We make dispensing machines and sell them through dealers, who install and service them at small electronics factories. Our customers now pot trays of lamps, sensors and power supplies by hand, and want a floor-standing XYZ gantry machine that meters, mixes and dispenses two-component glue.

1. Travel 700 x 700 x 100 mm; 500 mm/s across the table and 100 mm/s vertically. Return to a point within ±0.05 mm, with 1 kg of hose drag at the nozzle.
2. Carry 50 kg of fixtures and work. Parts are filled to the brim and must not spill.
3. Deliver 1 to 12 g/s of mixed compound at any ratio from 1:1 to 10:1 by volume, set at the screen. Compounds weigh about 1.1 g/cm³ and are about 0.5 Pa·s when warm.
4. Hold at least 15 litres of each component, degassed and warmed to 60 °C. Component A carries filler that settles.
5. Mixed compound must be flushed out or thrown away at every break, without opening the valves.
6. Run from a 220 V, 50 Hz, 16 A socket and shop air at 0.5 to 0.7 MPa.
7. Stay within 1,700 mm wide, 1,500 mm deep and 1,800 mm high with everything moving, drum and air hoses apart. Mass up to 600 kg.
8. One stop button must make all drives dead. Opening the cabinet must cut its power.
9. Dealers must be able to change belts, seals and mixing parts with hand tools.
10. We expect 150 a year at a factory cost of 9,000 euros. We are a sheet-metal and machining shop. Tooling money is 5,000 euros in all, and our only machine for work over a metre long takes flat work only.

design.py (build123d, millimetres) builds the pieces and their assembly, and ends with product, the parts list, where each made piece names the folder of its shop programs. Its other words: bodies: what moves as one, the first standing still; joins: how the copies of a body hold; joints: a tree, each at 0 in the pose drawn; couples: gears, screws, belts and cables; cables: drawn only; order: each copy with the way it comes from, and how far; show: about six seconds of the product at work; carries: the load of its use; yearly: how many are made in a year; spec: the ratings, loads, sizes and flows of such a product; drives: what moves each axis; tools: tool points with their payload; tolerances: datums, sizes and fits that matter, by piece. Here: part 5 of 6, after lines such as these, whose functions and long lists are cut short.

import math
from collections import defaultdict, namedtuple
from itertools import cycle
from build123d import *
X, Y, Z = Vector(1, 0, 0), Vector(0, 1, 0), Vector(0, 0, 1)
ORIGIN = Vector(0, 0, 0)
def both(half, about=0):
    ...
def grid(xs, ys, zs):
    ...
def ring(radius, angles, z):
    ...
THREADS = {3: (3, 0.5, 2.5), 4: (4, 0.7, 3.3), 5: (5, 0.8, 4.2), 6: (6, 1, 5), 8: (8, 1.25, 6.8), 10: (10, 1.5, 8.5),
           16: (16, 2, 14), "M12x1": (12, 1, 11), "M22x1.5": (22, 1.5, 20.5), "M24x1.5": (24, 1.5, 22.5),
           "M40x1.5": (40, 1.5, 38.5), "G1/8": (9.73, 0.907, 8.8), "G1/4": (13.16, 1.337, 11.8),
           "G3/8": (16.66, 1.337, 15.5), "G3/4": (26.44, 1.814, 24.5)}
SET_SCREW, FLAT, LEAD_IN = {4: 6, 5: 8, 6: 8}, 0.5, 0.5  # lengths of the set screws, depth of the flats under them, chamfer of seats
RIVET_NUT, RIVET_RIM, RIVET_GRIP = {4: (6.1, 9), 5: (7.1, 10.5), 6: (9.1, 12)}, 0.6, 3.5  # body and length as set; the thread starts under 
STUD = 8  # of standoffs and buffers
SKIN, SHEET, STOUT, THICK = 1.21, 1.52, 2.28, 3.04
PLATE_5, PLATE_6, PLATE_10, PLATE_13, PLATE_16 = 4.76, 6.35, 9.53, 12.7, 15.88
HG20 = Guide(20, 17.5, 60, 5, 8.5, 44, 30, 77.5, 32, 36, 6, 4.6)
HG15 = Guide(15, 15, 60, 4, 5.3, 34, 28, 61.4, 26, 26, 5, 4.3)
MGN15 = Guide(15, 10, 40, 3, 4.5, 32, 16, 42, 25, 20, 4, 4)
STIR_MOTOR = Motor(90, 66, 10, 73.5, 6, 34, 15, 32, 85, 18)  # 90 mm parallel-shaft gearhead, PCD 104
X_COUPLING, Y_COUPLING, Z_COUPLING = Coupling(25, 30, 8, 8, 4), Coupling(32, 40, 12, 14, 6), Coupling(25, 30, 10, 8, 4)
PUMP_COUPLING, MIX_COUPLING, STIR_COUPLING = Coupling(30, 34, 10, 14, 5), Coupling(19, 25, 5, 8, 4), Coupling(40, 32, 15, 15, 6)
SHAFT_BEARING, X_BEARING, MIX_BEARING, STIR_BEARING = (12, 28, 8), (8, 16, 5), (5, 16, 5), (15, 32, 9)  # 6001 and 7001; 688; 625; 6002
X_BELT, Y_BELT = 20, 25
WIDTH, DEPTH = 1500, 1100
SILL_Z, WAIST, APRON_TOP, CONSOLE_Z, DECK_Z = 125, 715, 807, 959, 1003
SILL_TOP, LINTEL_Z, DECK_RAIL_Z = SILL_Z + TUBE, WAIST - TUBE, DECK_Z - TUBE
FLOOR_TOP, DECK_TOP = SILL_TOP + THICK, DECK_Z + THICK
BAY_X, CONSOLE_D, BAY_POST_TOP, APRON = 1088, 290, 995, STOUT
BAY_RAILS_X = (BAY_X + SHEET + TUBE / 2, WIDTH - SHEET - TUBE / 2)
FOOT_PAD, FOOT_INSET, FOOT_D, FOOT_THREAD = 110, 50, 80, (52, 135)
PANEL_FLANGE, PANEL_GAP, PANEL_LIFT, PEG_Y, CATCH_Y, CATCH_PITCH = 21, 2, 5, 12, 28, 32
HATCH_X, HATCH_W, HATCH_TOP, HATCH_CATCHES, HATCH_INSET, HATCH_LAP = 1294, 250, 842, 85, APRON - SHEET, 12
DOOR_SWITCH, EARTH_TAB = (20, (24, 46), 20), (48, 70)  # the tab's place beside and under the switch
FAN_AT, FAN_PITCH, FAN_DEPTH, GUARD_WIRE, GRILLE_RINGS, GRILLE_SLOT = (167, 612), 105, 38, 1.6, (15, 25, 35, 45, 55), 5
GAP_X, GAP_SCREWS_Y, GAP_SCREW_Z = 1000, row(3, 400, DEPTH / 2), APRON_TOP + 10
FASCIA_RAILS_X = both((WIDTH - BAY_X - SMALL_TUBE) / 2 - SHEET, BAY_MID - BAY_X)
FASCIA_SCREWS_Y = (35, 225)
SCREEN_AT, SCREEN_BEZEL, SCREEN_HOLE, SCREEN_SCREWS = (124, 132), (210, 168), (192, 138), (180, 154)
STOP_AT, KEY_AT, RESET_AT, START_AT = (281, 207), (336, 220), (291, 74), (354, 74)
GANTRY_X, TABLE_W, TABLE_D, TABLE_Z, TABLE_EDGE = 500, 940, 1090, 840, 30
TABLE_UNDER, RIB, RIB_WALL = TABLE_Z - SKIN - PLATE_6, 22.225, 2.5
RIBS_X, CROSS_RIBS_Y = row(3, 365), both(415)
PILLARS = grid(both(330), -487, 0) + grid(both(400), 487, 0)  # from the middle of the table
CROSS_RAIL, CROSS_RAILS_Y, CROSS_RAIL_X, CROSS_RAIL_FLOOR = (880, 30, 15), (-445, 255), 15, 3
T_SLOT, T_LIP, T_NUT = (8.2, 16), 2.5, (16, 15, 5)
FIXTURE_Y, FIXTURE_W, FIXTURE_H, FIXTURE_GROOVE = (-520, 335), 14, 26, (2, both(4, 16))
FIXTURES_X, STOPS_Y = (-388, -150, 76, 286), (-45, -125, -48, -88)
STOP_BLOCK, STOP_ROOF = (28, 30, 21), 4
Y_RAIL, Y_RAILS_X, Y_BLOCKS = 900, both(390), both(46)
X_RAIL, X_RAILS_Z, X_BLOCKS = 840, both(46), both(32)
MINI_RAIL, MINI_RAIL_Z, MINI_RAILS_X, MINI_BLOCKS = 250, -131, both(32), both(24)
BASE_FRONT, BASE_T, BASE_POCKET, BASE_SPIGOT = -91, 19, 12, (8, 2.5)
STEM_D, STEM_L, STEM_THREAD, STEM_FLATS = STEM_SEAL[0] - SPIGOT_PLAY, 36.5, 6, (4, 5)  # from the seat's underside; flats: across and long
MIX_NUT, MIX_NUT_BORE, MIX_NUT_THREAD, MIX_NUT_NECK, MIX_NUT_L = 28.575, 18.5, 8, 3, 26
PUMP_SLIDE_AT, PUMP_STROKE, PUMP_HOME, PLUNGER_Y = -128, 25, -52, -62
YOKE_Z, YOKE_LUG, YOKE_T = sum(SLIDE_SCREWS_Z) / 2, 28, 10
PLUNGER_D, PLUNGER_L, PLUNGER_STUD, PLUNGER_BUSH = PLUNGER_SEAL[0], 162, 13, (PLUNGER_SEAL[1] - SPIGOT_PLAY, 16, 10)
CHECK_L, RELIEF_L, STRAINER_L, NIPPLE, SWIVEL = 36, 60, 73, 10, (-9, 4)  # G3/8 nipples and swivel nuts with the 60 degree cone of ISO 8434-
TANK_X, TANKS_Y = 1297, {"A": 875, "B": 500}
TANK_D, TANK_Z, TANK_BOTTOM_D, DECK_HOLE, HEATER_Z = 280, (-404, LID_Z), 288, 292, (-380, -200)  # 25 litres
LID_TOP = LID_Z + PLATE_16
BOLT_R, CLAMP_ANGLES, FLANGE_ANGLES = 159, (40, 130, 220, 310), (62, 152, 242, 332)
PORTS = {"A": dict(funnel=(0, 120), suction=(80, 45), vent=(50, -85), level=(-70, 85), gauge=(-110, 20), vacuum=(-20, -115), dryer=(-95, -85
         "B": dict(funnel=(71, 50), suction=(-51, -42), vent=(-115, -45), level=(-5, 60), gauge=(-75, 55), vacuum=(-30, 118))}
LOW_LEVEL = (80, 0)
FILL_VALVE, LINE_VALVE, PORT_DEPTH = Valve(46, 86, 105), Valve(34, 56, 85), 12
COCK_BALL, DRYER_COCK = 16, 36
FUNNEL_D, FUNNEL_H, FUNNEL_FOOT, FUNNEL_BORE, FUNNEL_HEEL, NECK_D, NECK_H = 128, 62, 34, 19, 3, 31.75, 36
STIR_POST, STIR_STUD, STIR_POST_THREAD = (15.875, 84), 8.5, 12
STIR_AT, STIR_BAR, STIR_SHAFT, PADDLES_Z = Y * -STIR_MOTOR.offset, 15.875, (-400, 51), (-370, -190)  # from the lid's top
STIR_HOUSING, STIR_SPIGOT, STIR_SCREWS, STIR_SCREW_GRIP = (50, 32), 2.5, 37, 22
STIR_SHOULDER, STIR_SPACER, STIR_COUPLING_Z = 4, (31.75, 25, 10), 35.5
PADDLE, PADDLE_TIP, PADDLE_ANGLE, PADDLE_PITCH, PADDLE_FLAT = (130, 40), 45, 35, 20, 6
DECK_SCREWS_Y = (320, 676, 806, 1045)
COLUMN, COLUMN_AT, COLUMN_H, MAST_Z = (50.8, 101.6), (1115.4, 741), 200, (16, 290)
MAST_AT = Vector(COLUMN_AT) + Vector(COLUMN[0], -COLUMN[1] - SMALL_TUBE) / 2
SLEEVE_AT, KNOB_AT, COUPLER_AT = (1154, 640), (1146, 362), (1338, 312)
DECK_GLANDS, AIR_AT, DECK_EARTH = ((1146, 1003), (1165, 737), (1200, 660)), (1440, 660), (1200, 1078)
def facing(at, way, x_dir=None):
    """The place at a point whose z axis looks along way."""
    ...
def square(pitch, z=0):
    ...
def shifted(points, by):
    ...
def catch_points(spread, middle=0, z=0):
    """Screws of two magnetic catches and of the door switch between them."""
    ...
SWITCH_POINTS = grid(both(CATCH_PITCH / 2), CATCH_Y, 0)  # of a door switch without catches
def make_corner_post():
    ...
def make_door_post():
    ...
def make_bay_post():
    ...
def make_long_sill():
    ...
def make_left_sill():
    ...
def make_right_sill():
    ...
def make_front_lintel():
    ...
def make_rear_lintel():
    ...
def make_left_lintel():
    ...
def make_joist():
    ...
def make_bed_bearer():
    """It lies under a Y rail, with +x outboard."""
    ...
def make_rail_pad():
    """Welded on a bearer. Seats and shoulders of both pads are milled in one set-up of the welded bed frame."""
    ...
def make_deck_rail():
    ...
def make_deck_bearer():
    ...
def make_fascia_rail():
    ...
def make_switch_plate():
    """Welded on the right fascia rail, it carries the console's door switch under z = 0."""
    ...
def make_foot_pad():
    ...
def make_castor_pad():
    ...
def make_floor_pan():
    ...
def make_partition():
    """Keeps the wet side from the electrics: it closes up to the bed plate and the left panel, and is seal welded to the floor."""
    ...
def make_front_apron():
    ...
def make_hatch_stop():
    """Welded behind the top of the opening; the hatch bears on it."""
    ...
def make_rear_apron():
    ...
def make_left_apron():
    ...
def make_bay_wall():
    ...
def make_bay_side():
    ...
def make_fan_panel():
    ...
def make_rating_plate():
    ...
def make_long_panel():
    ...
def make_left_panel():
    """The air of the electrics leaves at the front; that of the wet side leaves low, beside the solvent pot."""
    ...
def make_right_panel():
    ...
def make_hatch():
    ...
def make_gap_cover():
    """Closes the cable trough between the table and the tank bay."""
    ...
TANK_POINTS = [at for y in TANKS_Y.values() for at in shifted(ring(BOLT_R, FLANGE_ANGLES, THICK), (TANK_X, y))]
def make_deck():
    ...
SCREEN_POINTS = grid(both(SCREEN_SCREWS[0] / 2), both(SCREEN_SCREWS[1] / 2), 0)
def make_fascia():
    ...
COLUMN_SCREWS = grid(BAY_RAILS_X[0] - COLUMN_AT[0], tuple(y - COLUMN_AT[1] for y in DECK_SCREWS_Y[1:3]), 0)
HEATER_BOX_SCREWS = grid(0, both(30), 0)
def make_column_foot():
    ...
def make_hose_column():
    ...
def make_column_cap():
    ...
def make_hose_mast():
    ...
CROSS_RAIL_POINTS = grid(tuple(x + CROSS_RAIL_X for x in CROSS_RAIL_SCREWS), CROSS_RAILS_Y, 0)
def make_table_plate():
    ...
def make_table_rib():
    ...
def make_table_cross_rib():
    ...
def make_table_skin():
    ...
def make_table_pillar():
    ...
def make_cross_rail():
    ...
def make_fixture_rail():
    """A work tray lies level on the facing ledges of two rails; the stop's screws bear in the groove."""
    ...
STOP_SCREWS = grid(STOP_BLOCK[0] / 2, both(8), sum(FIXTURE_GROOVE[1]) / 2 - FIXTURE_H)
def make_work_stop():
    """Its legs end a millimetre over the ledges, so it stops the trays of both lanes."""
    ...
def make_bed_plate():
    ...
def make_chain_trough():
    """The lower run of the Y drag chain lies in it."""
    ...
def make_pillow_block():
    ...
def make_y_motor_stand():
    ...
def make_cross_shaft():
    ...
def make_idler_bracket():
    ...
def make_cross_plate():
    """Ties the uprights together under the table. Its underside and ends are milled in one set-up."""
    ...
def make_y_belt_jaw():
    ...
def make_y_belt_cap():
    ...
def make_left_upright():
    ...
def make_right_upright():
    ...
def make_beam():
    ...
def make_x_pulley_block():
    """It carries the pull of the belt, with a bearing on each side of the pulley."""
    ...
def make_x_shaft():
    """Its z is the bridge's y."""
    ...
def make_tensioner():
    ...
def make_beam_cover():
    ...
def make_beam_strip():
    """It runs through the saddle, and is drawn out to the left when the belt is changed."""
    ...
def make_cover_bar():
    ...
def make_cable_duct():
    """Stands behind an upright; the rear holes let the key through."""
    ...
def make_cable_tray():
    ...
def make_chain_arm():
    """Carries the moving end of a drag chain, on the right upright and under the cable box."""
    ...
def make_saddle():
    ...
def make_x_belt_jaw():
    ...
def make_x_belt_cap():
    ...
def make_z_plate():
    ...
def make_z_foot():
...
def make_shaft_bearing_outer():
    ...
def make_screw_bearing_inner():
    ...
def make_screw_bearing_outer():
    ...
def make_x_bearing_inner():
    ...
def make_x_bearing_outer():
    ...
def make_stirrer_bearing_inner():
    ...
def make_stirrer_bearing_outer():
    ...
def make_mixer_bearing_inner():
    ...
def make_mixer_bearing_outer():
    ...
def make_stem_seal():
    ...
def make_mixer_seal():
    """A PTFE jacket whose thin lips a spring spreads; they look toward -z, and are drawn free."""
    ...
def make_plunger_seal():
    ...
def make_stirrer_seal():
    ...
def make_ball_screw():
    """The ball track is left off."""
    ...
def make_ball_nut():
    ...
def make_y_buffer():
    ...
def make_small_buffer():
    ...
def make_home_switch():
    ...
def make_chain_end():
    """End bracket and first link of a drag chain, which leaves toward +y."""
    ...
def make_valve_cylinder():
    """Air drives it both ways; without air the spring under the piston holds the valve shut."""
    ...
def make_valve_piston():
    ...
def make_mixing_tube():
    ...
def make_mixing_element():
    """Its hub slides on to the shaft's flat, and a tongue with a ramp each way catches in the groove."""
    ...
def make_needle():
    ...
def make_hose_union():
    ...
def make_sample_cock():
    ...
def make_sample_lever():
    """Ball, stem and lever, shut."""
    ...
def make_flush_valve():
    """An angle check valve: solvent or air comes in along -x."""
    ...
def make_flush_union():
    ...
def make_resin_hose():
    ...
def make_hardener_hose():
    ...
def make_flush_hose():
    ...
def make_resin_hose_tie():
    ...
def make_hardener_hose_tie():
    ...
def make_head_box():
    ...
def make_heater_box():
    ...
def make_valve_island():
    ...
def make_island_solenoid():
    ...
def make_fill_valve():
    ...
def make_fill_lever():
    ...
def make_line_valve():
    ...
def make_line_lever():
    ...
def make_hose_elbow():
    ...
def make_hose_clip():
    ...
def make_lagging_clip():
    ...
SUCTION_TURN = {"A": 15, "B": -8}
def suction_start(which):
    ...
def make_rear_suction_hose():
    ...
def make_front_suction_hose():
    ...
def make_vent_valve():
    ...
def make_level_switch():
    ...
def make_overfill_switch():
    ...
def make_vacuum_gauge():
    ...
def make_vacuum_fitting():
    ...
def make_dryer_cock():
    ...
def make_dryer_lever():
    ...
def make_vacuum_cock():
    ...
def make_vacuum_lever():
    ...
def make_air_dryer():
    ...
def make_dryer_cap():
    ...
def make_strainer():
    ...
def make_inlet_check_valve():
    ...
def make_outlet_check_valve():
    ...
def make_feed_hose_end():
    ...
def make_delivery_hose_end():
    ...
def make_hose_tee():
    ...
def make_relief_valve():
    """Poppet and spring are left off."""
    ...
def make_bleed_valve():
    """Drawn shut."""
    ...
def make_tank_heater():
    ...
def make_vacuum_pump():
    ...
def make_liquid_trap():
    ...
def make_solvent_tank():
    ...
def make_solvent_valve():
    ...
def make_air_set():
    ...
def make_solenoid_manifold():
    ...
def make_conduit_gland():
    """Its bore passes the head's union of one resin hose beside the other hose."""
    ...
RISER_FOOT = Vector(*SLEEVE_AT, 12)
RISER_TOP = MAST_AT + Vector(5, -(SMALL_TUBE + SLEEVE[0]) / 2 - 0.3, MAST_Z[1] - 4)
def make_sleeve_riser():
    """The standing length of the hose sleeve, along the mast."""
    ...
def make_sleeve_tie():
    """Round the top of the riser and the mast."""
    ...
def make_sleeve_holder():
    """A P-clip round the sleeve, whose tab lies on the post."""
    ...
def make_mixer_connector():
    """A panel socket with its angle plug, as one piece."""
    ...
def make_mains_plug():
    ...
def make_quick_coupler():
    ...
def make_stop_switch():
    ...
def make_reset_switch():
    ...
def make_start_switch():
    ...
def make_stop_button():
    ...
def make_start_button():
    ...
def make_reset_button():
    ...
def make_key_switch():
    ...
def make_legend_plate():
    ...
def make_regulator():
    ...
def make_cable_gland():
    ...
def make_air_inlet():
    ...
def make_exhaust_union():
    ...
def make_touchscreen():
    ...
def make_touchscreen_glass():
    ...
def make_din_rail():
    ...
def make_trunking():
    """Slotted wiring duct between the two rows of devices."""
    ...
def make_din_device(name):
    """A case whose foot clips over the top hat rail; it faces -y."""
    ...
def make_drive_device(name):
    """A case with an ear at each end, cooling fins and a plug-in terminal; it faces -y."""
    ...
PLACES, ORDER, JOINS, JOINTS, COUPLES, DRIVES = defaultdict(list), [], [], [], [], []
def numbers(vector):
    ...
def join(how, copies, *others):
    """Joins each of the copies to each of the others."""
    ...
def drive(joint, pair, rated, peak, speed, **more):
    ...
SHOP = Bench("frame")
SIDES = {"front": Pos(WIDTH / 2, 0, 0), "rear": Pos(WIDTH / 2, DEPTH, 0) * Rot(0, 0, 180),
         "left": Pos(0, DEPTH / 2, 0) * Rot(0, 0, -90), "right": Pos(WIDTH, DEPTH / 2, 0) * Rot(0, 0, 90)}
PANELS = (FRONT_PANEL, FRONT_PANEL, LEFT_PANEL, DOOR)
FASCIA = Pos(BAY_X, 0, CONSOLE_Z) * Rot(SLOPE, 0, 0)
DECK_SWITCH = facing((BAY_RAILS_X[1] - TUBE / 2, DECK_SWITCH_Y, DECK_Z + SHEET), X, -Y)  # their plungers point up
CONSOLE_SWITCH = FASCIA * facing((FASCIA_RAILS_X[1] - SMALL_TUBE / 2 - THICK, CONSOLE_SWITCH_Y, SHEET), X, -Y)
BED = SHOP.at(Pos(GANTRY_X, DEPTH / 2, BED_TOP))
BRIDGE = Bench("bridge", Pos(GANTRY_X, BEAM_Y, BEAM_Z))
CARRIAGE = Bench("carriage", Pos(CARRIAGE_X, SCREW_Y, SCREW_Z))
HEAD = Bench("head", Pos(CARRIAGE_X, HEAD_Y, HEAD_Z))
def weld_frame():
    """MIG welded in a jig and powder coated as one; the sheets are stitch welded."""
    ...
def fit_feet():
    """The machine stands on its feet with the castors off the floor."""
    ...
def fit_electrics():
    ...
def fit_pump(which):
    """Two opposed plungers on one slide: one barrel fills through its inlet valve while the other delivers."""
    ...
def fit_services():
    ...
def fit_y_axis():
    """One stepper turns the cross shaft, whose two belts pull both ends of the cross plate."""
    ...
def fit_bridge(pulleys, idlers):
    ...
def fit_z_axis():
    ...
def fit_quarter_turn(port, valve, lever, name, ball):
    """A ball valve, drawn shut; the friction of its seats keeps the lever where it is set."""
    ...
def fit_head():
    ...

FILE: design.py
def fit_table():
    SHOP.put("Gap cover", Vector(BAY_X, 0, APRON_TOP - STOUT))
    SHOP.screws("Button", 4, 10, grid(BAY_X, GAP_SCREWS_Y, GAP_SCREW_Z), -X, STOUT)
    SHOP.stand("Nut M4", grid(BAY_X + SHEET, GAP_SCREWS_Y, GAP_SCREW_Z), X)
    under, top = (SHOP.at(Pos(GANTRY_X, DEPTH / 2, z)) for z in (TABLE_UNDER, TABLE_Z))
    table = under.aside()
    plate = table.put("Table plate")
    join("weld", table.each("Table rib", grid(RIBS_X, 0, 0), -Z), plate)  # MIG stitches
    join("weld", table.each("Table cross rib", grid(both(RIBS_X[2] / 2), CROSS_RIBS_Y, 0), -Z), plate)
    table.put("Table skin", Z * (TABLE_Z - TABLE_UNDER))
    under.group("table", table, path=[Z * 40, Y * -DEPTH])
    under.screws("Sunk", 6, 20, PILLARS, Z, PLATE_6)
    top.each("Cross rail", grid(CROSS_RAIL_X, CROSS_RAILS_Y, 0), Z, 30)
    top.screws("Button", 4, 10, CROSS_RAIL_POINTS, Z, CROSS_RAIL_FLOOR, path=[Z * 30, Y * -900])
    for x in reversed(FIXTURES_X):
        top.each("T-nut", grid(x, CROSS_RAILS_Y, CROSS_RAIL[2] - T_LIP), -X, x + CROSS_RAIL[0] / 2 - CROSS_RAIL_X + 10)
    top.each("Fixture rail", grid(FIXTURES_X, 0, CROSS_RAIL[2]), Z, 30)
    top.screws("Button", 5, 35, grid(FIXTURES_X, CROSS_RAILS_Y, CROSS_RAIL[2]), Z, FIXTURE_H)
    stops = [Vector(x, y, CROSS_RAIL[2] + FIXTURE_H) for x, y in zip(FIXTURES_X, STOPS_Y)]
    top.each("Work stop", stops, Z, 25)
    top.screws("Cap", 4, 10, [stop + at for stop in stops for at in STOP_SCREWS], X, 10 - (STOP_BLOCK[0] - FIXTURE_W) / 2 - FIXTURE_GROOVE[0])


def fit_ball_valve(port, kind, name):
    fit_quarter_turn(port, f"{kind} valve", f"{kind} lever", name, 0.45 * (FILL_VALVE if kind == "Fill" else LINE_VALVE).height)


def tank_datum(which):
    return SHOP.at(Pos(TANK_X, TANKS_Y[which], DECK_TOP))


def fit_stirrer(lid, plate):
    """The shaft hangs by its circlip in two bearings on the lid; the gear motor gives it only torque."""
    hub = lid.at(Pos(STIR_AT))
    shaft = hub.on("stirrer")
    join("press", hub.put("Stirrer seal", facing(Z * -(STIR_SPIGOT + LEAD_IN), -Z)), plate)  # its lips look to the air, as the tank is under vacuum
    lid.each("Stirrer post", [facing(at, -Z) for at in square(STIR_MOTOR.pitch)], Z, 15)
    housing = hub.put("Stirrer housing", travel=100)
    hub.screws("Cap", 5, 30, square(STIR_SCREWS), Z, STIR_SCREW_GRIP, 45)
    lower, _ = hub.unit("Stirrer bearing outer", "Stirrer bearing inner", "stirrer", Z * STIR_SHOULDER)
    hub.put("Stirrer spacer", Z * (STIR_SHOULDER + STIR_BEARING[2]))
    shaft.put("Stirrer sleeve", Z * (STIR_SHOULDER + STIR_BEARING[2]))
    upper, _ = hub.unit("Stirrer bearing outer", "Stirrer bearing inner", "stirrer", Z * (STIR_HOUSING[1] - STIR_BEARING[2]))
    join("press", [lower, upper], housing)
    bar = shaft.put("Stirrer shaft", way=-Z, travel=75)
    join("snap", shaft.put("Circlip", Z * STIR_HOUSING[1], travel=25), bar)
    shaft.each("Paddle", grid(PADDLE_FLAT, 0, PADDLES_Z), X)
    shaft.screws("Cap", 5, 12, PADDLE_SCREWS, X, STOUT)
    coupling = shaft.at(Pos(0, 0, STIR_COUPLING_Z))
    coupling.put("Stirrer coupling")
    drive("stirrer", lid.at(Pos(0, 0, STIR_POST[1])).motor("Stirrer motor", "Stirrer output", STIR_MOTOR, "stirrer", 20), 10, 15, 180)
    coupling.tighten(STIR_COUPLING)

def fit_tank(which):
    tank, ports = tank_datum(which), {port: Vector(at) for port, at in PORTS[which].items()}
    vessel = tank.aside()  # TIG welded vacuum tight
    shell = vessel.put("Tank shell", Z * TANK_Z[0])
    join("weld", vessel.put("Tank flange"), shell)
    join("weld", vessel.put("Tank bottom", Z * (TANK_Z[0] - PLATE_13), -Z), shell)
    join("glue", vessel.put("Tank heater", Z * HEATER_Z[0], in_place="wound"), shell)
    tank.group(f"tank {which}", vessel, Z, 430)
    tank.screws("Sunk", 6, 25, ring(BOLT_R, FLANGE_ANGLES, PLATE_13), Z)
    under = tank.at(facing(Z * (TANK_Z[0] - PLATE_13), -Z, X))
    under.stand("Level switch", [Vector(LOW_LEVEL)], Z, 75)
    fit_ball_valve(under.at(Rot(0, 0, 90)), "Line", f"outlet valve {which}")
    under.put("Strainer", Z * LINE_VALVE.height, Z, 15)
    under.put("Feed hose end", Z * (LINE_VALVE.height + STRAINER_L), Z, 15)
    tank.stand("Lid stud", ring(BOLT_R, CLAMP_ANGLES, 46))
    tank.put("Lid gasket", Z * PLATE_13)
    lid = tank.at(Pos(0, 0, LID_TOP)).aside()
    plate = lid.put("Stirrer lid" if which == "A" else "Plain lid")
    for piece, port in (("Vent valve", "vent"), ("Overfill switch", "level"), ("Vacuum gauge", "gauge")):
        lid.put(piece, ports[port], Z, 75)
    fit_quarter_turn(lid.at(Pos(ports["vacuum"])), "Vacuum cock", "Vacuum lever", f"vacuum cock {which}", COCK_BALL)  # keeps the two tanks apart
    lid.put("Vacuum fitting", ports["vacuum"] + Z * DRYER_COCK, Z, 15)
    fit_ball_valve(lid.at(Pos(ports["suction"]) * Rot(0, 0, -90)), "Line", f"suction valve {which}")
    lid.put("Hose elbow", Pos(ports["suction"] + Z * LINE_VALVE.height) * Rot(0, 0, SUCTION_TURN[which]), Z, 15)
    fit_ball_valve(lid.at(Pos(ports["funnel"]) * Rot(0, 0, 60 if which == "A" else -49)), "Fill", f"fill valve {which}")
    funnel = lid.at(Pos(ports["funnel"] + Z * FILL_VALVE.height)).aside()
    join("weld", funnel.put("Funnel neck", facing(ORIGIN, -Z)), funnel.put("Funnel", Z * NECK_H))  # TIG
    lid.group(f"funnel {which}", funnel, Z, 15)
    if which == "A":
        fit_quarter_turn(lid.at(Pos(ports["dryer"])), "Dryer cock", "Dryer lever", "dryer cock", COCK_BALL)  # shut while the vacuum is drawn
        join("press", *lid.unit("Air dryer", "Dryer cap", "frame", ports["dryer"] + Z * DRYER_COCK, Z, 15))
        fit_stirrer(lid, plate)
    tank.group(f"lid {which}", lid, Z, 420)
    for angle in CLAMP_ANGLES:
        tank.at(Rot(0, 0, angle)).put("Eye nut", Vector(BOLT_R, 0, LID_TOP), Z, 15, path=[Z * 15, X * 200] * (angle == CLAMP_ANGLES[0]))


def fit_cover_switch(place):
    """The console or the deck presses it when it is screwed down."""
    bench = SHOP.at(place)
    bench.put("Door switch", way=-Z)
    bench.screws("Button", 4, 10, SWITCH_POINTS, -Z, 2)


def fit_deck():
    fit_cover_switch(DECK_SWITCH)
    sheet, top = SHOP.aside(), SHOP.at(Pos(0, 0, DECK_TOP))
    sheet.rivet_nuts(deck := sheet.put("Deck", Z * DECK_Z), 6, TANK_POINTS, Z)
    sheet.earth_stud(Vector(*DECK_EARTH, DECK_Z), -Z, X, THICK)
    SHOP.group("deck", sheet, Z, 60)
    top.screws("Button", 5, 12, grid(BAY_RAILS_X[0], DECK_SCREWS_Y[::3], 0) + grid(BAY_RAILS_X[1], DECK_SCREWS_Y, 0), Z)
    stand = top.at(Pos(*COLUMN_AT))
    column = stand.aside()  # MIG welded
    foot = column.put("Column foot")
    join("weld", shell := column.put("Hose column", Z * PLATE_6), foot)
    join("weld", column.put("Column cap", Z * (PLATE_6 + COLUMN_H)), shell)
    join("weld", mast := column.put("Hose mast", MAST_AT - Vector(COLUMN_AT) + Z * MAST_Z[0], -Y), shell)
    stand.group("hose column", column)
    stand.screws("Button", 5, 20, COLUMN_SCREWS, Z, PLATE_6)
    stand.put("Heater box", Z * (PLATE_6 + COLUMN_H + PLATE_5))
    stand.screws("Cap", 4, 10, HEATER_BOX_SCREWS, Z, PLATE_6 + COLUMN_H + PLATE_5 + 4)
    gland = top.put("Conduit gland", Vector(SLEEVE_AT))
    top.stand("Conduit nut", [Vector(*SLEEVE_AT, -THICK)], -Z, path=[Z * -60, X * 420])
    top.glands([Vector(at) for at in DECK_GLANDS], Z, THICK)
    top.glands([Vector(AIR_AT)], Z, THICK, "Air inlet")
    top.put("Regulator", Vector(KNOB_AT))
    top.stand("Ring nut", [Vector(*KNOB_AT, -THICK)], -Z, 48)
    for which in TANKS_Y:
        fit_tank(which)
    join("press", riser := top.put("Sleeve riser", RISER_FOOT, Z, 30), gland)  # the gland locks into the corrugation
    join("tie", top.put("Sleeve tie", RISER_TOP - Z * 11, in_place="tied"), riser, mast)
    join("rests", top.put("Quick coupler", Vector(COUPLER_AT), Z, 10), deck)


def fit_suction_hoses():
    """They draw resin from its drums. Each is pushed on its elbow and laid by hand, for which "threaded" stands."""
    for k, (which, piece) in enumerate(zip(TANKS_Y, ("Rear suction hose", "Front suction hose"))):
        start, way = suction_start(which)
        clips = SHOP.each("Hose clip", [Pos(start + way * along) * Rot(0, 0, SUCTION_TURN[which]) for along in (10, 25)], way, 35)
        join("press", line := SHOP.put(piece, start, in_place="threaded"), f"Hose elbow-{k + 1}")
        join("clamp", clips, line)


def fit_console():
    fit_cover_switch(CONSOLE_SWITCH)
    console = SHOP.at(FASCIA * Pos(0, 0, THICK))
    panel = console.aside()
    panel.put("Fascia", Z * -THICK)
    join("glue", *panel.unit("Touchscreen", "Touchscreen glass", "frame", Vector(SCREEN_AT)))
    panel.screws("Button", 4, 8, shifted(SCREEN_POINTS, SCREEN_AT), -Z, THICK)
    buttons = [Vector(at) for at in (STOP_AT, KEY_AT, RESET_AT, START_AT)]
    panel.each("Legend plate", buttons)
    panel.put("Key switch", Vector(*KEY_AT, 1.5))
    for kind, at in (("Stop", STOP_AT), ("Reset", RESET_AT), ("Start", START_AT)):
        name = f"{kind.lower()} button"
        pair = panel.unit(f"{kind} switch", f"{kind} button", name, Vector(*at, 1.5))
        panel.joint(name, "slide", at=at, range=(-3, 0), holds_by=pair)
    panel.stand("Ring nut", shifted(buttons, Z * -THICK), -Z, 48)
    console.group("console", panel, Z, 60)
    console.screws("Button", 4, 12, grid(FASCIA_RAILS_X, FASCIA_SCREWS_Y, 0), Z)


def fit_catches(bench, spread):
    catches = bench.each("Magnetic catch", grid(both(spread), 0, 0), path=[Z * -10, Y * -80])
    bench.put("Door switch", path=[Z * -10, Y * -80])
    bench.screws("Button", 4, 10, catch_points(spread), -Z, 2, path=[Z * -25, Y * -80])
    return catches


def tabbed(bench, piece, z):
    """A panel with the tab for its earth lead, which is spot welded before coating."""
    leaf = bench.aside()
    join("weld", panel := leaf.put(piece), leaf.put("Earth tab", facing((EARTH_TAB[0], SHEET, z), Y, X), Y))
    return leaf, panel


def fit_panels():
    """Each panel drops over two pegs in its sill, leans on two magnetic catches and holds a door switch closed."""
    for side, piece, size in zip(SIDES, ("Long panel", "Long panel", "Left panel", "Right panel"), PANELS):
        wall = SHOP.at(SIDES[side] * Pos(size.middle, 0, 0))
        wall.screws("Cap", 4, 8, grid(both(size.pegs), PEG_Y, SILL_TOP), Z)
        catches = fit_catches(wall.at(Pos(0, 0, size.top)), size.pegs)
        leaf, panel = tabbed(wall.at(Pos(0, 0, SILL_TOP)), piece, size.top - SILL_TOP - EARTH_TAB[1])
        wall.group(f"{side} panel", leaf, path=[Z * (PANEL_LIFT - 0.5), Y * -26])
        join("magnet", panel, *catches)
        join("snap", wall.each("Flush pull", grid(both(size.pulls), 0, size.pull_z), -Y, 16), panel)
    front = SHOP.at(Pos(HATCH_X, HATCH_INSET, WAIST))
    catches = fit_catches(front.at(Rot(0, 180, 0)), HATCH_CATCHES)
    leaf, hatch = tabbed(front, "Hatch", EARTH_TAB[1])
    front.group("hatch", leaf, -Y, 60)
    join("magnet", hatch, *catches)
    join("snap", front.put("Flush pull", Z * (HATCH_TOP - WAIST) / 2, -Y, 16), hatch)


weld_frame()
fit_feet()
fit_electrics()
fit_pump("A")
fit_pump("B")
fit_services()
fit_bridge(*fit_y_axis())
fit_z_axis()
fit_head()
fit_table()
fit_console()
fit_deck()
fit_panels()
fit_suction_hoses()


def copies(name, piece):
    return [place * piece for place in PLACES[name]]


if __name__ == "__main__":
    assembly = Compound(children=[
        *copies("Corner post", make_corner_post()),  # Corner post
        *copies("Long sill", make_long_sill()),  # Long sill
        *copies("Left sill", make_left_sill()),  # Left sill
        *copies("Right sill", make_right_sill()),  # Right sill
        *copies("Joist", make_joist()),  # Joist
        *copies("Foot pad", make_foot_pad()),  # Foot pad
        *copies("Castor pad", make_castor_pad()),  # Castor pad
        *copies("Floor pan", make_floor_pan()),  # Floor pan
        *copies("Door post", make_door_post()),  # Door post
        *copies("Partition", make_partition()),  # Partition
        *copies("Front lintel", make_front_lintel()),  # Front lintel
        *copies("Rear lintel", make_rear_lintel()),  # Rear lintel
        *copies("Left lintel", make_left_lintel()),  # Left lintel
        *copies("Bed bearer", make_bed_bearer()),  # Bed bearer
        *copies("Rail pad", make_rail_pad()),  # Rail pad
        *copies("Chain trough", make_chain_trough()),  # Chain trough
        *copies("Bay post", make_bay_post()),  # Bay post
        *copies("Deck rail", make_deck_rail()),  # Deck rail
        *copies("Deck bearer", make_deck_bearer()),  # Deck bearer
        *copies("Bay wall", make_bay_wall()),  # Bay wall
        *copies("Bay side", make_bay_side()),  # Bay side
        *copies("Fan panel", make_fan_panel()),  # Fan panel
        *copies("Fascia rail", make_fascia_rail()),  # Fascia rail
        *copies("Switch plate", make_switch_plate()),  # Switch plate
        *copies("Left apron", make_left_apron()),  # Left apron
        *copies("Front apron", make_front_apron()),  # Front apron
        *copies("Hatch stop", make_hatch_stop()),  # Hatch stop
        *copies("Rear apron", make_rear_apron()),  # Rear apron
        *copies("Rivet nut M4", make_rivet_nut_m4()),  # Rivet nut M4
        *copies("Rivet nut M5", make_rivet_nut_m5()),  # Rivet nut M5
        *copies("Rivet nut M6", make_rivet_nut_m6()),  # Rivet nut M6
        *copies("Grommet", make_grommet()),  # Grommet
        *copies("Castor", make_castor()),  # Castor
        *copies("Castor wheel", make_castor_wheel()),  # Castor wheel
        *copies("Foot", make_foot()),  # Foot
        *copies("Foot spindle", make_foot_spindle()),  # Foot spindle
        *copies("Foot nut", make_foot_nut()),  # Foot nut
        *copies("Backplate", make_backplate()),  # Backplate
        *copies("DIN rail", make_din_rail()),  # DIN rail
        *copies("Trunking", make_trunking()),  # Trunking
        *copies("Fuse block", make_din_device("Fuse block")),  # Fuse block
        *copies("Breaker", make_din_device("Breaker")),  # Breaker
        *copies("Contactor", make_din_device("Contactor")),  # Contactor
        *copies("Safety relay", make_din_device("Safety relay")),  # Safety relay
        *copies("Solid-state relay", make_din_device("Solid-state relay")),  # Solid-state relay
        *copies("Control supply", make_din_device("Control supply")),  # Control supply
        *copies("Temperature module", make_din_device("Temperature module")),  # Temperature module
        *copies("PLC", make_din_device("PLC")),  # PLC
        *copies("Motion controller", make_din_device("Motion controller")),  # Motion controller
        *copies("Terminal strip", make_din_device("Terminal strip")),  # Terminal strip
        *copies("Drive supply", make_drive_device("Drive supply")),  # Drive supply
        *copies("Servo driver", make_drive_device("Servo driver")),  # Servo driver
        *copies("Stepper driver", make_drive_device("Stepper driver")),  # Stepper driver
        *copies("Mixer driver", make_drive_device("Mixer driver")),  # Mixer driver
        *copies("Board standoff", make_board_standoff()),  # Board standoff
        *copies("Nut M3", make_nut_m3()),  # Nut M3
        *copies("Valve board", make_valve_board()),  # Valve board
        *copies("Earth stud", make_earth_stud()),  # Earth stud
        *copies("Nut M6", make_nut_m6()),  # Nut M6
        *copies("Backplate spacer", make_backplate_spacer()),  # Backplate spacer
        *copies("Fan", make_fan()),  # Fan
        *copies("Fan rotor", make_fan_rotor()),  # Fan rotor
        *copies("Fan guard", make_fan_guard()),  # Fan guard
        *copies("Rating plate", make_rating_plate()),  # Rating plate
        *copies("Main switch", make_main_switch()),  # Main switch
        *copies("Main handle", make_main_handle()),  # Main handle
        *copies("Cable gland", make_cable_gland()),  # Cable gland
        *copies("Ring nut", make_ring_nut()),  # Ring nut
        *copies("Mains plug", make_mains_plug()),  # Mains plug
        *copies("Pump base", make_pump_base()),  # Pump base
        *copies("Home switch", make_home_switch()),  # Home switch
        *copies("Mini rail", make_mini_rail()),  # Mini rail
        *copies("Mini block", make_mini_block()),  # Mini block
        *copies("Slide", make_slide()),  # Slide
        *copies("Ball screw", make_ball_screw()),  # Ball screw
        *copies("Ball nut", make_ball_nut()),  # Ball nut
        *copies("Bearing block", make_bearing_block()),  # Bearing block
        *copies("Screw bearing outer", make_screw_bearing_outer()),  # Screw bearing outer
        *copies("Screw bearing inner", make_screw_bearing_inner()),  # Screw bearing inner
        *copies("Bearing retainer", make_bearing_retainer()),  # Bearing retainer
        *copies("Bearing spacer", make_bearing_spacer()),  # Bearing spacer
        *copies("Lock nut", make_lock_nut()),  # Lock nut
        *copies("Pump motor mount", make_pump_motor_mount()),  # Pump motor mount
        *copies("Pump coupling", make_pump_coupling()),  # Pump coupling
        *copies("Pump motor", make_pump_motor()),  # Pump motor
        *copies("Pump rotor", make_pump_rotor()),  # Pump rotor
        *copies("Plunger yoke", make_plunger_yoke()),  # Plunger yoke
        *copies("Barrel stand", make_barrel_stand()),  # Barrel stand
        *copies("Plunger", make_plunger()),  # Plunger
        *copies("Pump barrel", make_pump_barrel()),  # Pump barrel
        *copies("Plunger seal", make_plunger_seal()),  # Plunger seal
        *copies("Plunger bush", make_plunger_bush()),  # Plunger bush
        *copies("Bleed valve", make_bleed_valve()),  # Bleed valve
        *copies("Inlet check valve", make_inlet_check_valve()),  # Inlet check valve
        *copies("Outlet check valve", make_outlet_check_valve()),  # Outlet check valve
        *copies("Hose tee", make_hose_tee()),  # Hose tee
        *copies("Feed hose end", make_feed_hose_end()),  # Feed hose end
        *copies("Delivery hose end", make_delivery_hose_end()),  # Delivery hose end
        *copies("Relief valve", make_relief_valve()),  # Relief valve
        *copies("Solvent tank", make_solvent_tank()),  # Solvent tank
        *copies("Solvent valve", make_solvent_valve()),  # Solvent valve
        *copies("Exhaust union", make_exhaust_union()),  # Exhaust union
        *copies("Vacuum pump", make_vacuum_pump()),  # Vacuum pump
        *copies("Liquid trap", make_liquid_trap()),  # Liquid trap
        *copies("Air set", make_air_set()),  # Air set
        *copies("Solenoid manifold", make_solenoid_manifold()),  # Solenoid manifold
        *copies("Bed plate", make_bed_plate()),  # Bed plate
        *copies("Cross shaft", make_cross_shaft()),  # Cross shaft
        *copies("Shaft bearing outer", make_shaft_bearing_outer()),  # Shaft bearing outer
        *copies("Shaft bearing inner", make_shaft_bearing_inner()),  # Shaft bearing inner
        *copies("Pillow block", make_pillow_block()),  # Pillow block
        *copies("Y pulley", make_y_pulley()),  # Y pulley
        *copies("Y coupling", make_y_coupling()),  # Y coupling
        *copies("Y motor stand", make_y_motor_stand()),  # Y motor stand
        *copies("Y motor", make_y_motor()),  # Y motor
        *copies("Y rotor", make_y_rotor()),  # Y rotor
        *copies("Y rail", make_y_rail()),  # Y rail
        *copies("Y block", make_y_block()),  # Y block
        *copies("Idler bracket", make_idler_bracket()),  # Idler bracket
        *copies("Washer M6", make_washer_m6()),  # Washer M6
        *copies("Y idler hub", make_y_idler_hub()),  # Y idler hub
        *copies("Y idler", make_y_idler()),  # Y idler
        *copies("Nut M8", make_nut_m8()),  # Nut M8
        *copies("Table pillar", make_table_pillar()),  # Table pillar
        *copies("Y buffer", make_y_buffer()),  # Y buffer
        *copies("Chain end", make_chain_end()),  # Chain end
        *copies("Beam", make_beam()),  # Beam
        *copies("X rail", make_x_rail()),  # X rail
        *copies("X block", make_x_block()),  # X block
        *copies("X pulley block", make_x_pulley_block()),  # X pulley block
        *copies("X bearing outer", make_x_bearing_outer()),  # X bearing outer
        *copies("X bearing inner", make_x_bearing_inner()),  # X bearing inner
        *copies("X shaft", make_x_shaft()),  # X shaft
        *copies("X coupling", make_x_coupling()),  # X coupling
        *copies("X motor", make_x_motor()),  # X motor
        *copies("X rotor", make_x_rotor()),  # X rotor
        *copies("X pulley", make_x_pulley()),  # X pulley
        *copies("Tensioner", make_tensioner()),  # Tensioner
        *copies("X idler hub", make_x_idler_hub()),  # X idler hub
        *copies("X idler", make_x_idler()),  # X idler
        *copies("X belt", make_x_belt()),  # X belt
        *copies("X belt jaw", make_x_belt_jaw()),  # X belt jaw
        *copies("X belt cap", make_x_belt_cap()),  # X belt cap
        *copies("Saddle", make_saddle()),  # Saddle
        *copies("Left upright", make_left_upright()),  # Left upright
        *copies("Cross plate", make_cross_plate()),  # Cross plate
        *copies("Right upright", make_right_upright()),  # Right upright
        *copies("Dowel pin", make_dowel_pin()),  # Dowel pin
        *copies("Buffer post", make_buffer_post()),  # Buffer post
        *copies("Small buffer", make_small_buffer()),  # Small buffer
        *copies("Cover bar", make_cover_bar()),  # Cover bar
        *copies("Cable duct", make_cable_duct()),  # Cable duct
        *copies("Chain arm", make_chain_arm()),  # Chain arm
        *copies("Nut M4", make_nut_m4()),  # Nut M4
        *copies("Cable tray", make_cable_tray()),  # Cable tray
        *copies("Beam cover", make_beam_cover()),  # Beam cover
        *copies("Beam strip", make_beam_strip()),  # Beam strip
        *copies("Washer M5", make_washer_m5()),  # Washer M5
        *copies("Y belt jaw", make_y_belt_jaw()),  # Y belt jaw
        *copies("Y belt", make_y_belt()),  # Y belt
        *copies("Y belt cap", make_y_belt_cap()),  # Y belt cap
        *copies("Z plate", make_z_plate()),  # Z plate
        *copies("Z foot", make_z_foot()),  # Z foot
        *copies("Z motor mount", make_z_motor_mount()),  # Z motor mount
        *copies("Z coupling", make_z_coupling()),  # Z coupling
        *copies("Z motor", make_z_motor()),  # Z motor
        *copies("Z rotor", make_z_rotor()),  # Z rotor
        *copies("Z strip", make_z_strip()),  # Z strip
        *copies("Z guard", make_z_guard()),  # Z guard
        *copies("Left Z cover", make_left_z_cover()),  # Left Z cover
        *copies("Z hood", make_z_hood()),  # Z hood
        *copies("Hood post", make_hood_post()),  # Hood post
        *copies("Box spacer", make_box_spacer()),  # Box spacer
        *copies("Cable box", make_cable_box()),  # Cable box
        *copies("Cable anchor", make_cable_anchor()),  # Cable anchor
        *copies("Cable box cap", make_cable_box_cap()),  # Cable box cap
        *copies("Hood grommet", make_hood_grommet()),  # Hood grommet
        *copies("Box grommet", make_box_grommet()),  # Box grommet
        *copies("Mixer connector", make_mixer_connector()),  # Mixer connector
        *copies("Right Z cover", make_right_z_cover()),  # Right Z cover
        *copies("Valve shelf", make_valve_shelf()),  # Valve shelf
        *copies("Valve island", make_valve_island()),  # Valve island
        *copies("Island solenoid", make_island_solenoid()),  # Island solenoid
        *copies("Valve block", make_valve_block()),  # Valve block
        *copies("Valve seat", make_valve_seat()),  # Valve seat
        *copies("Stem seal", make_stem_seal()),  # Stem seal
        *copies("Stem bush", make_stem_bush()),  # Stem bush
        *copies("Mixer bearing outer", make_mixer_bearing_outer()),  # Mixer bearing outer
        *copies("Mixer bearing inner", make_mixer_bearing_inner()),  # Mixer bearing inner
        *copies("Mixer spacer", make_mixer_spacer()),  # Mixer spacer
        *copies("Mixer shaft", make_mixer_shaft()),  # Mixer shaft
        *copies("Gland plate", make_gland_plate()),  # Gland plate
        *copies("Cylinder post", make_cylinder_post()),  # Cylinder post
        *copies("Valve cylinder", make_valve_cylinder()),  # Valve cylinder
        *copies("Valve piston", make_valve_piston()),  # Valve piston
        *copies("Valve stem", make_valve_stem()),  # Valve stem
        *copies("Mixer coupling", make_mixer_coupling()),  # Mixer coupling
        *copies("Mixer post", make_mixer_post()),  # Mixer post
        *copies("Mixer motor plate", make_mixer_motor_plate()),  # Mixer motor plate
        *copies("Mixer motor", make_mixer_motor()),  # Mixer motor
        *copies("Mixer rotor", make_mixer_rotor()),  # Mixer rotor
        *copies("Mixer motor cap", make_mixer_motor_cap()),  # Mixer motor cap
        *copies("Head gasket", make_head_gasket()),  # Head gasket
        *copies("Mixer base", make_mixer_base()),  # Mixer base
        *copies("Mixer seal", make_mixer_seal()),  # Mixer seal
        *copies("Flush valve", make_flush_valve()),  # Flush valve
        *copies("Flush union", make_flush_union()),  # Flush union
        *copies("Sample cock", make_sample_cock()),  # Sample cock
        *copies("Sample lever", make_sample_lever()),  # Sample lever
        *copies("Hose union", make_hose_union()),  # Hose union
        *copies("Head plate", make_head_plate()),  # Head plate
        *copies("Head box", make_head_box()),  # Head box
        *copies("Sleeve post", make_sleeve_post()),  # Sleeve post
        *copies("Sleeve holder", make_sleeve_holder()),  # Sleeve holder
        *copies("Mixing element", make_mixing_element()),  # Mixing element
        *copies("Mixing tube", make_mixing_tube()),  # Mixing tube
        *copies("Mixer nut", make_mixer_nut()),  # Mixer nut
        *copies("Needle", make_needle()),  # Needle
        *copies("Resin hose", make_resin_hose()),  # Resin hose
        *copies("Hardener hose", make_hardener_hose()),  # Hardener hose
        *copies("Flush hose", make_flush_hose()),  # Flush hose
        *copies("Resin hose tie", make_resin_hose_tie()),  # Resin hose tie
        *copies("Hardener hose tie", make_hardener_hose_tie()),  # Hardener hose tie
        *copies("Lagging clip", make_lagging_clip()),  # Lagging clip
        *copies("Gap cover", make_gap_cover()),  # Gap cover
        *copies("Table plate", make_table_plate()),  # Table plate
        *copies("Table rib", make_table_rib()),  # Table rib
        *copies("Table cross rib", make_table_cross_rib()),  # Table cross rib
        *copies("Table skin", make_table_skin()),  # Table skin
        *copies("Cross rail", make_cross_rail()),  # Cross rail
        *copies("T-nut", make_t_nut()),  # T-nut
        *copies("Fixture rail", make_fixture_rail()),  # Fixture rail
        *copies("Work stop", make_work_stop()),  # Work stop
        *copies("Fascia", make_fascia()),  # Fascia
        *copies("Touchscreen", make_touchscreen()),  # Touchscreen
        *copies("Touchscreen glass", make_touchscreen_glass()),  # Touchscreen glass
        *copies("Legend plate", make_legend_plate()),  # Legend plate
        *copies("Key switch", make_key_switch()),  # Key switch
        *copies("Stop switch", make_stop_switch()),  # Stop switch
        *copies("Stop button", make_stop_button()),  # Stop button
        *copies("Reset switch", make_reset_switch()),  # Reset switch
        *copies("Reset button", make_reset_button()),  # Reset button
        *copies("Start switch", make_start_switch()),  # Start switch
        *copies("Start button", make_start_button()),  # Start button
        *copies("Deck", make_deck()),  # Deck
        *copies("Column foot", make_column_foot()),  # Column foot
        *copies("Hose column", make_hose_column()),  # Hose column
        *copies("Column cap", make_column_cap()),  # Column cap
        *copies("Hose mast", make_hose_mast()),  # Hose mast
        *copies("Heater box", make_heater_box()),  # Heater box
        *copies("Conduit gland", make_conduit_gland()),  # Conduit gland
        *copies("Conduit nut", make_conduit_nut()),  # Conduit nut
        *copies("Air inlet", make_air_inlet()),  # Air inlet
        *copies("Regulator", make_regulator()),  # Regulator
        *copies("Tank shell", make_tank_shell()),  # Tank shell
        *copies("Tank flange", make_tank_flange()),  # Tank flange
        *copies("Tank bottom", make_tank_bottom()),  # Tank bottom
        *copies("Tank heater", make_tank_heater()),  # Tank heater
        *copies("Level switch", make_level_switch()),  # Level switch
        *copies("Line valve", make_line_valve()),  # Line valve
        *copies("Line lever", make_line_lever()),  # Line lever
        *copies("Strainer", make_strainer()),  # Strainer
        *copies("Lid stud", make_lid_stud()),  # Lid stud
        *copies("Lid gasket", make_lid_gasket()),  # Lid gasket
        *copies("Stirrer lid", make_stirrer_lid()),  # Stirrer lid
        *copies("Vent valve", make_vent_valve()),  # Vent valve
        *copies("Overfill switch", make_overfill_switch()),  # Overfill switch
        *copies("Vacuum gauge", make_vacuum_gauge()),  # Vacuum gauge
        *copies("Vacuum cock", make_vacuum_cock()),  # Vacuum cock
        *copies("Vacuum lever", make_vacuum_lever()),  # Vacuum lever
        *copies("Vacuum fitting", make_vacuum_fitting()),  # Vacuum fitting
        *copies("Hose elbow", make_hose_elbow()),  # Hose elbow
        *copies("Fill valve", make_fill_valve()),  # Fill valve
        *copies("Fill lever", make_fill_lever()),  # Fill lever
        *copies("Funnel neck", make_funnel_neck()),  # Funnel neck
        *copies("Funnel", make_funnel()),  # Funnel
        *copies("Dryer cock", make_dryer_cock()),  # Dryer cock
        *copies("Dryer lever", make_dryer_lever()),  # Dryer lever
        *copies("Air dryer", make_air_dryer()),  # Air dryer
        *copies("Dryer cap", make_dryer_cap()),  # Dryer cap
        *copies("Stirrer seal", make_stirrer_seal()),  # Stirrer seal
        *copies("Stirrer post", make_stirrer_post()),  # Stirrer post
        *copies("Stirrer housing", make_stirrer_housing()),  # Stirrer housing
        *copies("Stirrer bearing outer", make_stirrer_bearing_outer()),  # Stirrer bearing outer
        *copies("Stirrer bearing inner", make_stirrer_bearing_inner()),  # Stirrer bearing inner
        *copies("Stirrer spacer", make_stirrer_spacer()),  # Stirrer spacer
        *copies("Stirrer sleeve", make_stirrer_sleeve()),  # Stirrer sleeve
        *copies("Stirrer shaft", make_stirrer_shaft()),  # Stirrer shaft
        *copies("Circlip", make_circlip()),  # Circlip
        *copies("Paddle", make_paddle()),  # Paddle
        *copies("Stirrer coupling", make_stirrer_coupling()),  # Stirrer coupling
        *copies("Stirrer motor", make_stirrer_motor()),  # Stirrer motor
        *copies("Stirrer output", make_stirrer_output()),  # Stirrer output
        *copies("Eye nut", make_eye_nut()),  # Eye nut
        *copies("Plain lid", make_plain_lid()),  # Plain lid
        *copies("Sleeve riser", make_sleeve_riser()),  # Sleeve riser
        *copies("Sleeve tie", make_sleeve_tie()),  # Sleeve tie
        *copies("Quick coupler", make_quick_coupler()),  # Quick coupler
        *copies("Magnetic catch", make_magnetic_catch()),  # Magnetic catch
        *copies("Door switch", make_door_switch()),  # Door switch
        *copies("Earth tab", make_earth_tab()),  # Earth tab
        *copies("Long panel", make_long_panel()),  # Long panel
        *copies("Flush pull", make_flush_pull()),  # Flush pull
        *copies("Left panel", make_left_panel()),  # Left panel
        *copies("Right panel", make_right_panel()),  # Right panel
        *copies("Hatch", make_hatch()),  # Hatch
        *copies("Hose clip", make_hose_clip()),  # Hose clip
        *copies("Rear suction hose", make_rear_suction_hose()),  # Rear suction hose

        *copies("Front suction hose", make_front_suction_hose()),  # Front suction hose
        *copies("Button screw M3x6", make_button_screw(3, 6)),  # Button screw M3x6
        *copies("Button screw M3x8", make_button_screw(3, 8)),  # Button screw M3x8
        *copies("Button screw M4x8", make_button_screw(4, 8)),  # Button screw M4x8
        *copies("Button screw M4x10", make_button_screw(4, 10)),  # Button screw M4x10
        *copies("Button screw M4x12", make_button_screw(4, 12)),  # Button screw M4x12
        *copies("Button screw M5x12", make_button_screw(5, 12)),  # Button screw M5x12
        *copies("Button screw M5x20", make_button_screw(5, 20)),  # Button screw M5x20
        *copies("Button screw M5x35", make_button_screw(5, 35)),  # Button screw M5x35
        *copies("Cap screw M3x12", make_cap_screw(3, 12)),  # Cap screw M3x12
        *copies("Cap screw M3x16", make_cap_screw(3, 16)),  # Cap screw M3x16
        *copies("Cap screw M3x45", make_cap_screw(3, 45)),  # Cap screw M3x45
        *copies("Cap screw M4x8", make_cap_screw(4, 8)),  # Cap screw M4x8
        *copies("Cap screw M4x10", make_cap_screw(4, 10)),  # Cap screw M4x10
        *copies("Cap screw M4x12", make_cap_screw(4, 12)),  # Cap screw M4x12
        *copies("Cap screw M4x16", make_cap_screw(4, 16)),  # Cap screw M4x16
        *copies("Cap screw M4x20", make_cap_screw(4, 20)),  # Cap screw M4x20
        *copies("Cap screw M4x60", make_cap_screw(4, 60)),  # Cap screw M4x60
        *copies("Cap screw M5x12", make_cap_screw(5, 12)),  # Cap screw M5x12
        *copies("Cap screw M5x16", make_cap_screw(5, 16)),  # Cap screw M5x16
        *copies("Cap screw M5x20", make_cap_screw(5, 20)),  # Cap screw M5x20
        *copies("Cap screw M5x25", make_cap_screw(5, 25)),  # Cap screw M5x25
        *copies("Cap screw M5x30", make_cap_screw(5, 30)),  # Cap screw M5x30
        *copies("Cap screw M5x40", make_cap_screw(5, 40)),  # Cap screw M5x40
        *copies("Cap screw M6x10", make_cap_screw(6, 10)),  # Cap screw M6x10
        *copies("Cap screw M6x14", make_cap_screw(6, 14)),  # Cap screw M6x14
        *copies("Cap screw M6x16", make_cap_screw(6, 16)),  # Cap screw M6x16
        *copies("Cap screw M6x20", make_cap_screw(6, 20)),  # Cap screw M6x20
        *copies("Cap screw M6x30", make_cap_screw(6, 30)),  # Cap screw M6x30
        *copies("Cap screw M6x60", make_cap_screw(6, 60)),  # Cap screw M6x60
        *copies("Cap screw M8x20", make_cap_screw(8, 20)),  # Cap screw M8x20
        *copies("Cap screw M8x45", make_cap_screw(8, 45)),  # Cap screw M8x45
        *copies("Cap screw M8x50", make_cap_screw(8, 50)),  # Cap screw M8x50
        *copies("Set screw M4x6", make_set_screw(4, 6)),  # Set screw M4x6
        *copies("Set screw M5x8", make_set_screw(5, 8)),  # Set screw M5x8
        *copies("Set screw M6x8", make_set_screw(6, 8)),  # Set screw M6x8
        *copies("Sunk screw M5x20", make_sunk_screw(5, 20)),  # Sunk screw M5x20
        *copies("Sunk screw M6x20", make_sunk_screw(6, 20)),  # Sunk screw M6x20
        *copies("Sunk screw M6x25", make_sunk_screw(6, 25)),  # Sunk screw M6x25
        *copies("Sunk screw M8x25", make_sunk_screw(8, 25)),  # Sunk screw M8x25
    ])


# ---- The pieces

BLUE, WHITE, ANODISED_BLUE = "#14284f paint", "#e6e9e8 paint", "#1f3fae anodised"
S235, DC01, AL, AL_PROFILE, INOX = "mild steel S235", "steel DC01", "aluminium 6061-T6", "aluminium 6063-T6", "stainless steel 304"
PIECES = {}


def thread(size, start, end, male=False):
    return {"male": male, "d": THREADS[size][0], "pitch": THREADS[size][1], "from": numbers(start), "to": numbers(end)}


def male(size, z0, z1):
    return [thread(size, Z * z0, Z * z1, True)]


def female(size, points, run):
    return [thread(size, at, at + run) for at in points]


def made(material, finish, *names, **more):
    for name in names:
        PIECES[name] = {"folder": name.lower().replace(" ", "_"), "material": material, "finish": finish, **more}


def bought(name, what, material, finish, grams=None, threads=None):
    entry = {"bought": what, "material": material, "finish": finish, "grams": grams, "threads": threads}
    PIECES[name] = {key: value for key, value in entry.items() if value}


def part_of(unit, name, material, finish, grams=None, threads=None):
    bought(name, PIECES[unit]["bought"], material, finish, grams, threads)


made(S235, BLUE, "Corner post", "Door post", "Bay post", "Long sill", "Left sill", "Right sill", "Front lintel", "Rear lintel", "Left lintel",
     "Joist", "Bed bearer", "Deck rail", "Deck bearer", "Fascia rail", "Switch plate", "Castor pad", "Floor pan", "Column foot", "Hose column",
     "Column cap", "Hose mast", "Hood post", "Box spacer", "Cable box", "Valve shelf")
made(S235, BLUE, "Foot pad", threads=female(16, grid(FOOT_INSET, FOOT_INSET, 0), Z * -PLATE_16))
made(S235, "steel", "Rail pad")
made(DC01, BLUE, "Partition", "Front apron", "Rear apron", "Left apron", "Bay wall", "Bay side", "Fan panel", "Hatch", "Gap cover", "Beam cover",
     "Cable duct", "Cable tray", "Chain arm", "Left Z cover", "Right Z cover", "Z hood", "Cable box cap", "Z strip", "Chain trough", "Hatch stop")
made(AL, BLUE, "Beam strip")
made(DC01, WHITE, "Long panel", "Left panel", "Right panel")
made(S235, "zinc steel", "Bed plate", "Idler bracket", "Bearing retainer", "Pump base")
made(S235, "dark grey paint", "Table plate", "Table rib", "Table cross rib")
made("galvanised steel DX51D", "zinc steel", "Backplate")
made("aluminium 5052-H32", "aluminium", "Rating plate")
made(AL_PROFILE, "aluminium", "Cross rail", "Fixture rail")
made(AL_PROFILE, "black anodised", "Beam")
made(AL, "aluminium", "Table pillar", "Work stop", "Pillow block", "Y motor stand", "Cross plate", "Y belt jaw", "Y belt cap", "Left upright",
     "Right upright", "X pulley block", "Tensioner", "Cover bar", "Saddle", "X belt jaw", "X belt cap", "Z plate", "Z foot", "Bearing block",
     "Z motor mount", "Slide", "Head plate", "Cylinder post", "Mixer post", "Mixer spacer", "Pump motor mount", "Barrel stand", "Stirrer housing",
     "Stirrer spacer", "Stirrer sleeve", "Backplate spacer")
made(AL, "black anodised", "Sleeve post")
made(AL, "aluminium", "Plunger yoke", threads=female(10, grid(0, PLUNGER_Y, YOKE_Z - YOKE_LUG / 2), Z * YOKE_LUG))
made(AL, ANODISED_BLUE, "Valve block", "Mixer motor plate")
made(AL, ANODISED_BLUE, "Mixer base", threads=female("M24x1.5", [Z * -BASE_T], Z * (BASE_POCKET - 3)))
made(AL, ANODISED_BLUE, "Mixer nut", threads=male("M24x1.5", MIX_NUT_NECK, MIX_NUT_NECK + MIX_NUT_THREAD))
made(INOX, "stainless steel", "Deck", "Fascia", "Table skin", "Z guard", "Gland plate", "Tank shell", "Tank bottom", "Plain lid",
     "Stirrer shaft", "Paddle", "Funnel", "Pump barrel")
made(INOX, "stainless steel", "Tank flange", threads=female(10, ring(BOLT_R, CLAMP_ANGLES, 0), Z * PLATE_13))
made(INOX, "stainless steel", "Stirrer lid", threads=female(6, square(STIR_MOTOR.pitch), Z * -(STIR_STUD + 1.5)))
made(INOX, "stainless steel", "Funnel neck", threads=male("G3/4", FUNNEL_NECK, PORT_DEPTH))
made(INOX, "chrome", "Plunger", threads=male(10, PLUNGER_NECK, PLUNGER_STUD))
made("stainless steel 303", "stainless steel", "X shaft", "Bearing spacer")
made("stainless steel 420", "stainless steel", "Mixer shaft", "Valve seat")
made("phosphor bronze", "bronze", "Stem bush", "Plunger bush")
made("stainless steel 303", "stainless steel", "Valve stem", threads=male(4, STEM_L + STEM_NECK, STEM_L + STEM_THREAD))
made("stainless steel 303", "stainless steel", "Stirrer post", threads=male(6, POST_NECK, STIR_STUD))
made("steel C45", "blackened steel", "Cross shaft")
made("rubber EPDM", "black rubber", "Head gasket")  # bears amines and ketone solvents
made("silicone", "dark grey rubber", "Lid gasket")
made("FR4", "green plastic", "Valve board")

SCREW_STANDARDS = {"Cap": "ISO4762", "Button": "ISO7380", "Sunk": "ISO10642", "Set": "ISO4026"}
WET_SCREW = "Cap screw M5x12"  # on the paddles
PIECES.update({name: {"bought": f"{SCREW_STANDARDS[name.split()[0]]} {name.split()[-1]}{' A2' * (name == WET_SCREW)} with nylon patch"}
               for name in PLACES if " screw M" in name})  # DIN 267-28: it locks the thread, and can be undone and set again
PIECES.update({name: {"bought": standard} for name, standard in {
    "Nut M3": "ISO10511 M3", "Nut M4": "ISO10511 M4", "Nut M6": "ISO7040 M6", "Nut M8": "ISO4032 M8", "Foot nut": "ISO4035 M16",
    "Lock nut": "ISO4035 M12x1 with thread lock", "Washer M5": "ISO7089 M5", "Washer M6": "ISO7089 M6", "Dowel pin": "ISO2338 5x24",
    "Lid stud": "ROD M10x45 A2 with thread lock", "Shaft bearing inner": "BEARING 6001", "Shaft bearing outer": "BEARING 6001",
    "X bearing inner": "BEARING 688", "X bearing outer": "BEARING 688", "Mixer bearing inner": "BEARING 625", "Mixer bearing outer": "BEARING 625",
    "Stirrer bearing inner": "BEARING 6002", "Stirrer bearing outer": "BEARING 6002"}.items()})

STEEL, BRASS, SATIN, BLACK, GREY = "steel", "brass", "stainless steel", "black plastic", "grey plastic"
G14, G38, G34 = male("G1/4", 0, -10), male("G3/8", 0, -10), male("G3/4", 0, -PORT_DEPTH)  # pipe threads are made up with sealant
M22 = male("M22x1.5", 0, -16)
bought("Ring nut", "panel nut M22 x 1.5", BRASS, "nickel", 8, female("M22x1.5", [ORIGIN], Z * 5))
bought("Conduit nut", "conduit lock nut M40 x 1.5", "PA6", BLACK, 4, female("M40x1.5", [ORIGIN], Z * 6))
bought("Eye nut", "eye nut DIN 582 M10, stainless", SATIN, SATIN, 90, female(10, [ORIGIN], Z * 13))
bought("Earth stud", "earth stud M6 with toothed lock washer and ring lug", BRASS, BRASS, 9, male(6, 0, -12))
bought("T-nut", "T-slot nut M5 for slot 8", STEEL, "zinc steel", 8, female(5, [ORIGIN], Z * -T_NUT[2]))
for name, (size, _, length, depth) in STANDOFFS.items():
    bought(name, f"hexagon standoff M{size} x {length}, male and female, with thread lock", STEEL, "zinc steel", None,
           male(size, 0, -STUD) + female(size, [Z * length], Z * -depth))
for size, (_, length) in RIVET_NUT.items():
    bought(f"Rivet nut M{size}", f"knurled blind rivet nut M{size} with small countersunk head", SATIN, SATIN, None, [thread(size, Z * -RIVET_GRIP, Z * -length)])
bought("Circlip", "circlip DIN 471 15 x 1", "spring steel", "blackened steel")
PIECES["Circlip"]["flexible"] = True
bought("Foot", "levelling foot 80 x M16, 8 kN", "PA6-GF30", "#1479b8 plastic", 130)
part_of("Foot", "Foot spindle", STEEL, "zinc steel", 260, male(16, *FOOT_THREAD))
bought("Castor", "swivel castor 75 with nylon wheel, 200 kg", STEEL, "zinc steel", 480)
part_of("Castor", "Castor wheel", "PA6", "#e4dfcd plastic", 140)
bought("Flush pull", "snap-in flush pull 76 x 44", "ABS", "chrome", 14)
bought("Magnetic catch", "door magnet 60 N, ferrite in a nylon case", "ferrite magnet", BLACK, 20)
bought("Door switch", "door interlock switch 230 V 3 A, IP67, with earth terminal", "PBT-GF30", BLACK, 25)
bought("Earth tab", "weld-on earth tab 6.3 x 0.8", STEEL, STEEL)
bought("Grommet", "cable grommet 50 for 1.5 mm sheet", "rubber EPDM", "black rubber")
bought("Hood grommet", "cable grommet 25 for 1.5 mm sheet", "rubber EPDM", "black rubber")
bought("Box grommet", "cable grommet 25 for 2 mm sheet", "rubber EPDM", "black rubber")
bought("Fan guard", "wire finger guard for a 120 mm fan", STEEL, "chrome")
bought("Fan", "axial fan with shaded-pole motor, 120 x 38, 230 V 18 W", "aluminium", BLACK, 400, female(4, square(FAN_PITCH, (0, FAN_DEPTH - 10)), Z * 10))
part_of("Fan", "Fan rotor", "PBT-GF30", BLACK, 120)

for axis, series, guide, length, rail_grams, block_grams in (("Y", "HGR20 with blocks HGH20CA", HG20, Y_RAIL, 1990, 300),
                                                             ("X", "HGR15 with blocks HGH15CA", HG15, X_RAIL, 1220, 180),
                                                             ("Mini", "MGN15 with blocks MGN15C", MGN15, MINI_RAIL, 265, 59)):
    bought(f"{axis} rail", f"profile rail {series}, {length} long", STEEL, STEEL, rail_grams)
    part_of(f"{axis} rail", f"{axis} block", STEEL, STEEL, block_grams, female(guide.screw, block_holes(guide), Z * -guide.depth))
for axis, belt, bore in (("Y", Y_BELT, SHAFT_BEARING[0]), ("X", X_BELT, X_BEARING[0])):
    bought(f"{axis} pulley", f"timing pulley HTD 5M, 20 teeth, {belt} wide, bore {bore}", "aluminium", "aluminium", None,
           [thread(4, (12, 0, hub_screw(belt)), (bore / 2, 0, hub_screw(belt)))])
    bought(f"{axis} idler", f"toothed idler HTD 5M, 20 teeth, {belt} wide, with two ball bearings", "aluminium", "aluminium")
    part_of(f"{axis} idler", f"{axis} idler hub", STEEL, STEEL)
    bought(f"{axis} belt", f"toothed belt HTD 5M, {belt} wide, by the metre, polyurethane with steel cords", "TPU", "black rubber")
for case, inside, what, grams, rotor_grams in (
        ("Y motor", "Y rotor", "stepper motor NEMA 34, 86 x 80, 4.5 N m, 48 V 4.2 A", 1700, 600),
        ("X motor", "X rotor", "stepper motor NEMA 23, 57 x 76, 2 N m, 48 V 3 A", 800, 280),
        ("Z motor", "Z rotor", "stepper motor NEMA 23, 1.2 N m, 48 V 3 A, with power-off brake 1 N m 24 V", 1050, 300),
        ("Mixer motor", "Mixer rotor", "brushless motor 57, 48 V 60 W, 0.2 N m, with Hall encoder", 450, 180),
        ("Pump motor", "Pump rotor", "AC servo motor 60, 220 V 400 W, 1.27 N m, with encoder", 1050, 350),
        ("Stirrer motor", "Stirrer output", "induction gear motor 90, 220 V 40 W, 50:1, 30 rpm, 10 N m", 3620, 380)):
    bought(case, what, STEEL, "#26282c paint", grams)
    part_of(case, inside, STEEL, STEEL, rotor_grams)
part_of("Mixer motor", "Mixer motor cap", "aluminium", "aluminium", 70)
for name, size in (("X", X_COUPLING), ("Y", Y_COUPLING), ("Z", Z_COUPLING), ("Pump", PUMP_COUPLING), ("Mixer", MIX_COUPLING), ("Stirrer", STIR_COUPLING)):
    bought(f"{name} coupling", f"flexible shaft coupling {size.d} x {size.length}, bores {size.driven} and {size.motor}",
           "aluminium", "aluminium", None, [thread(size.screw, (size.d / 2, 0, z), (bore / 2, 0, z)) for z, bore in coupling_screws(size)])
bought("Screw bearing outer", "angular-contact ball bearing 7001, 12 x 28 x 8", STEEL, STEEL, 14)
part_of("Screw bearing outer", "Screw bearing inner", STEEL, STEEL, 7)
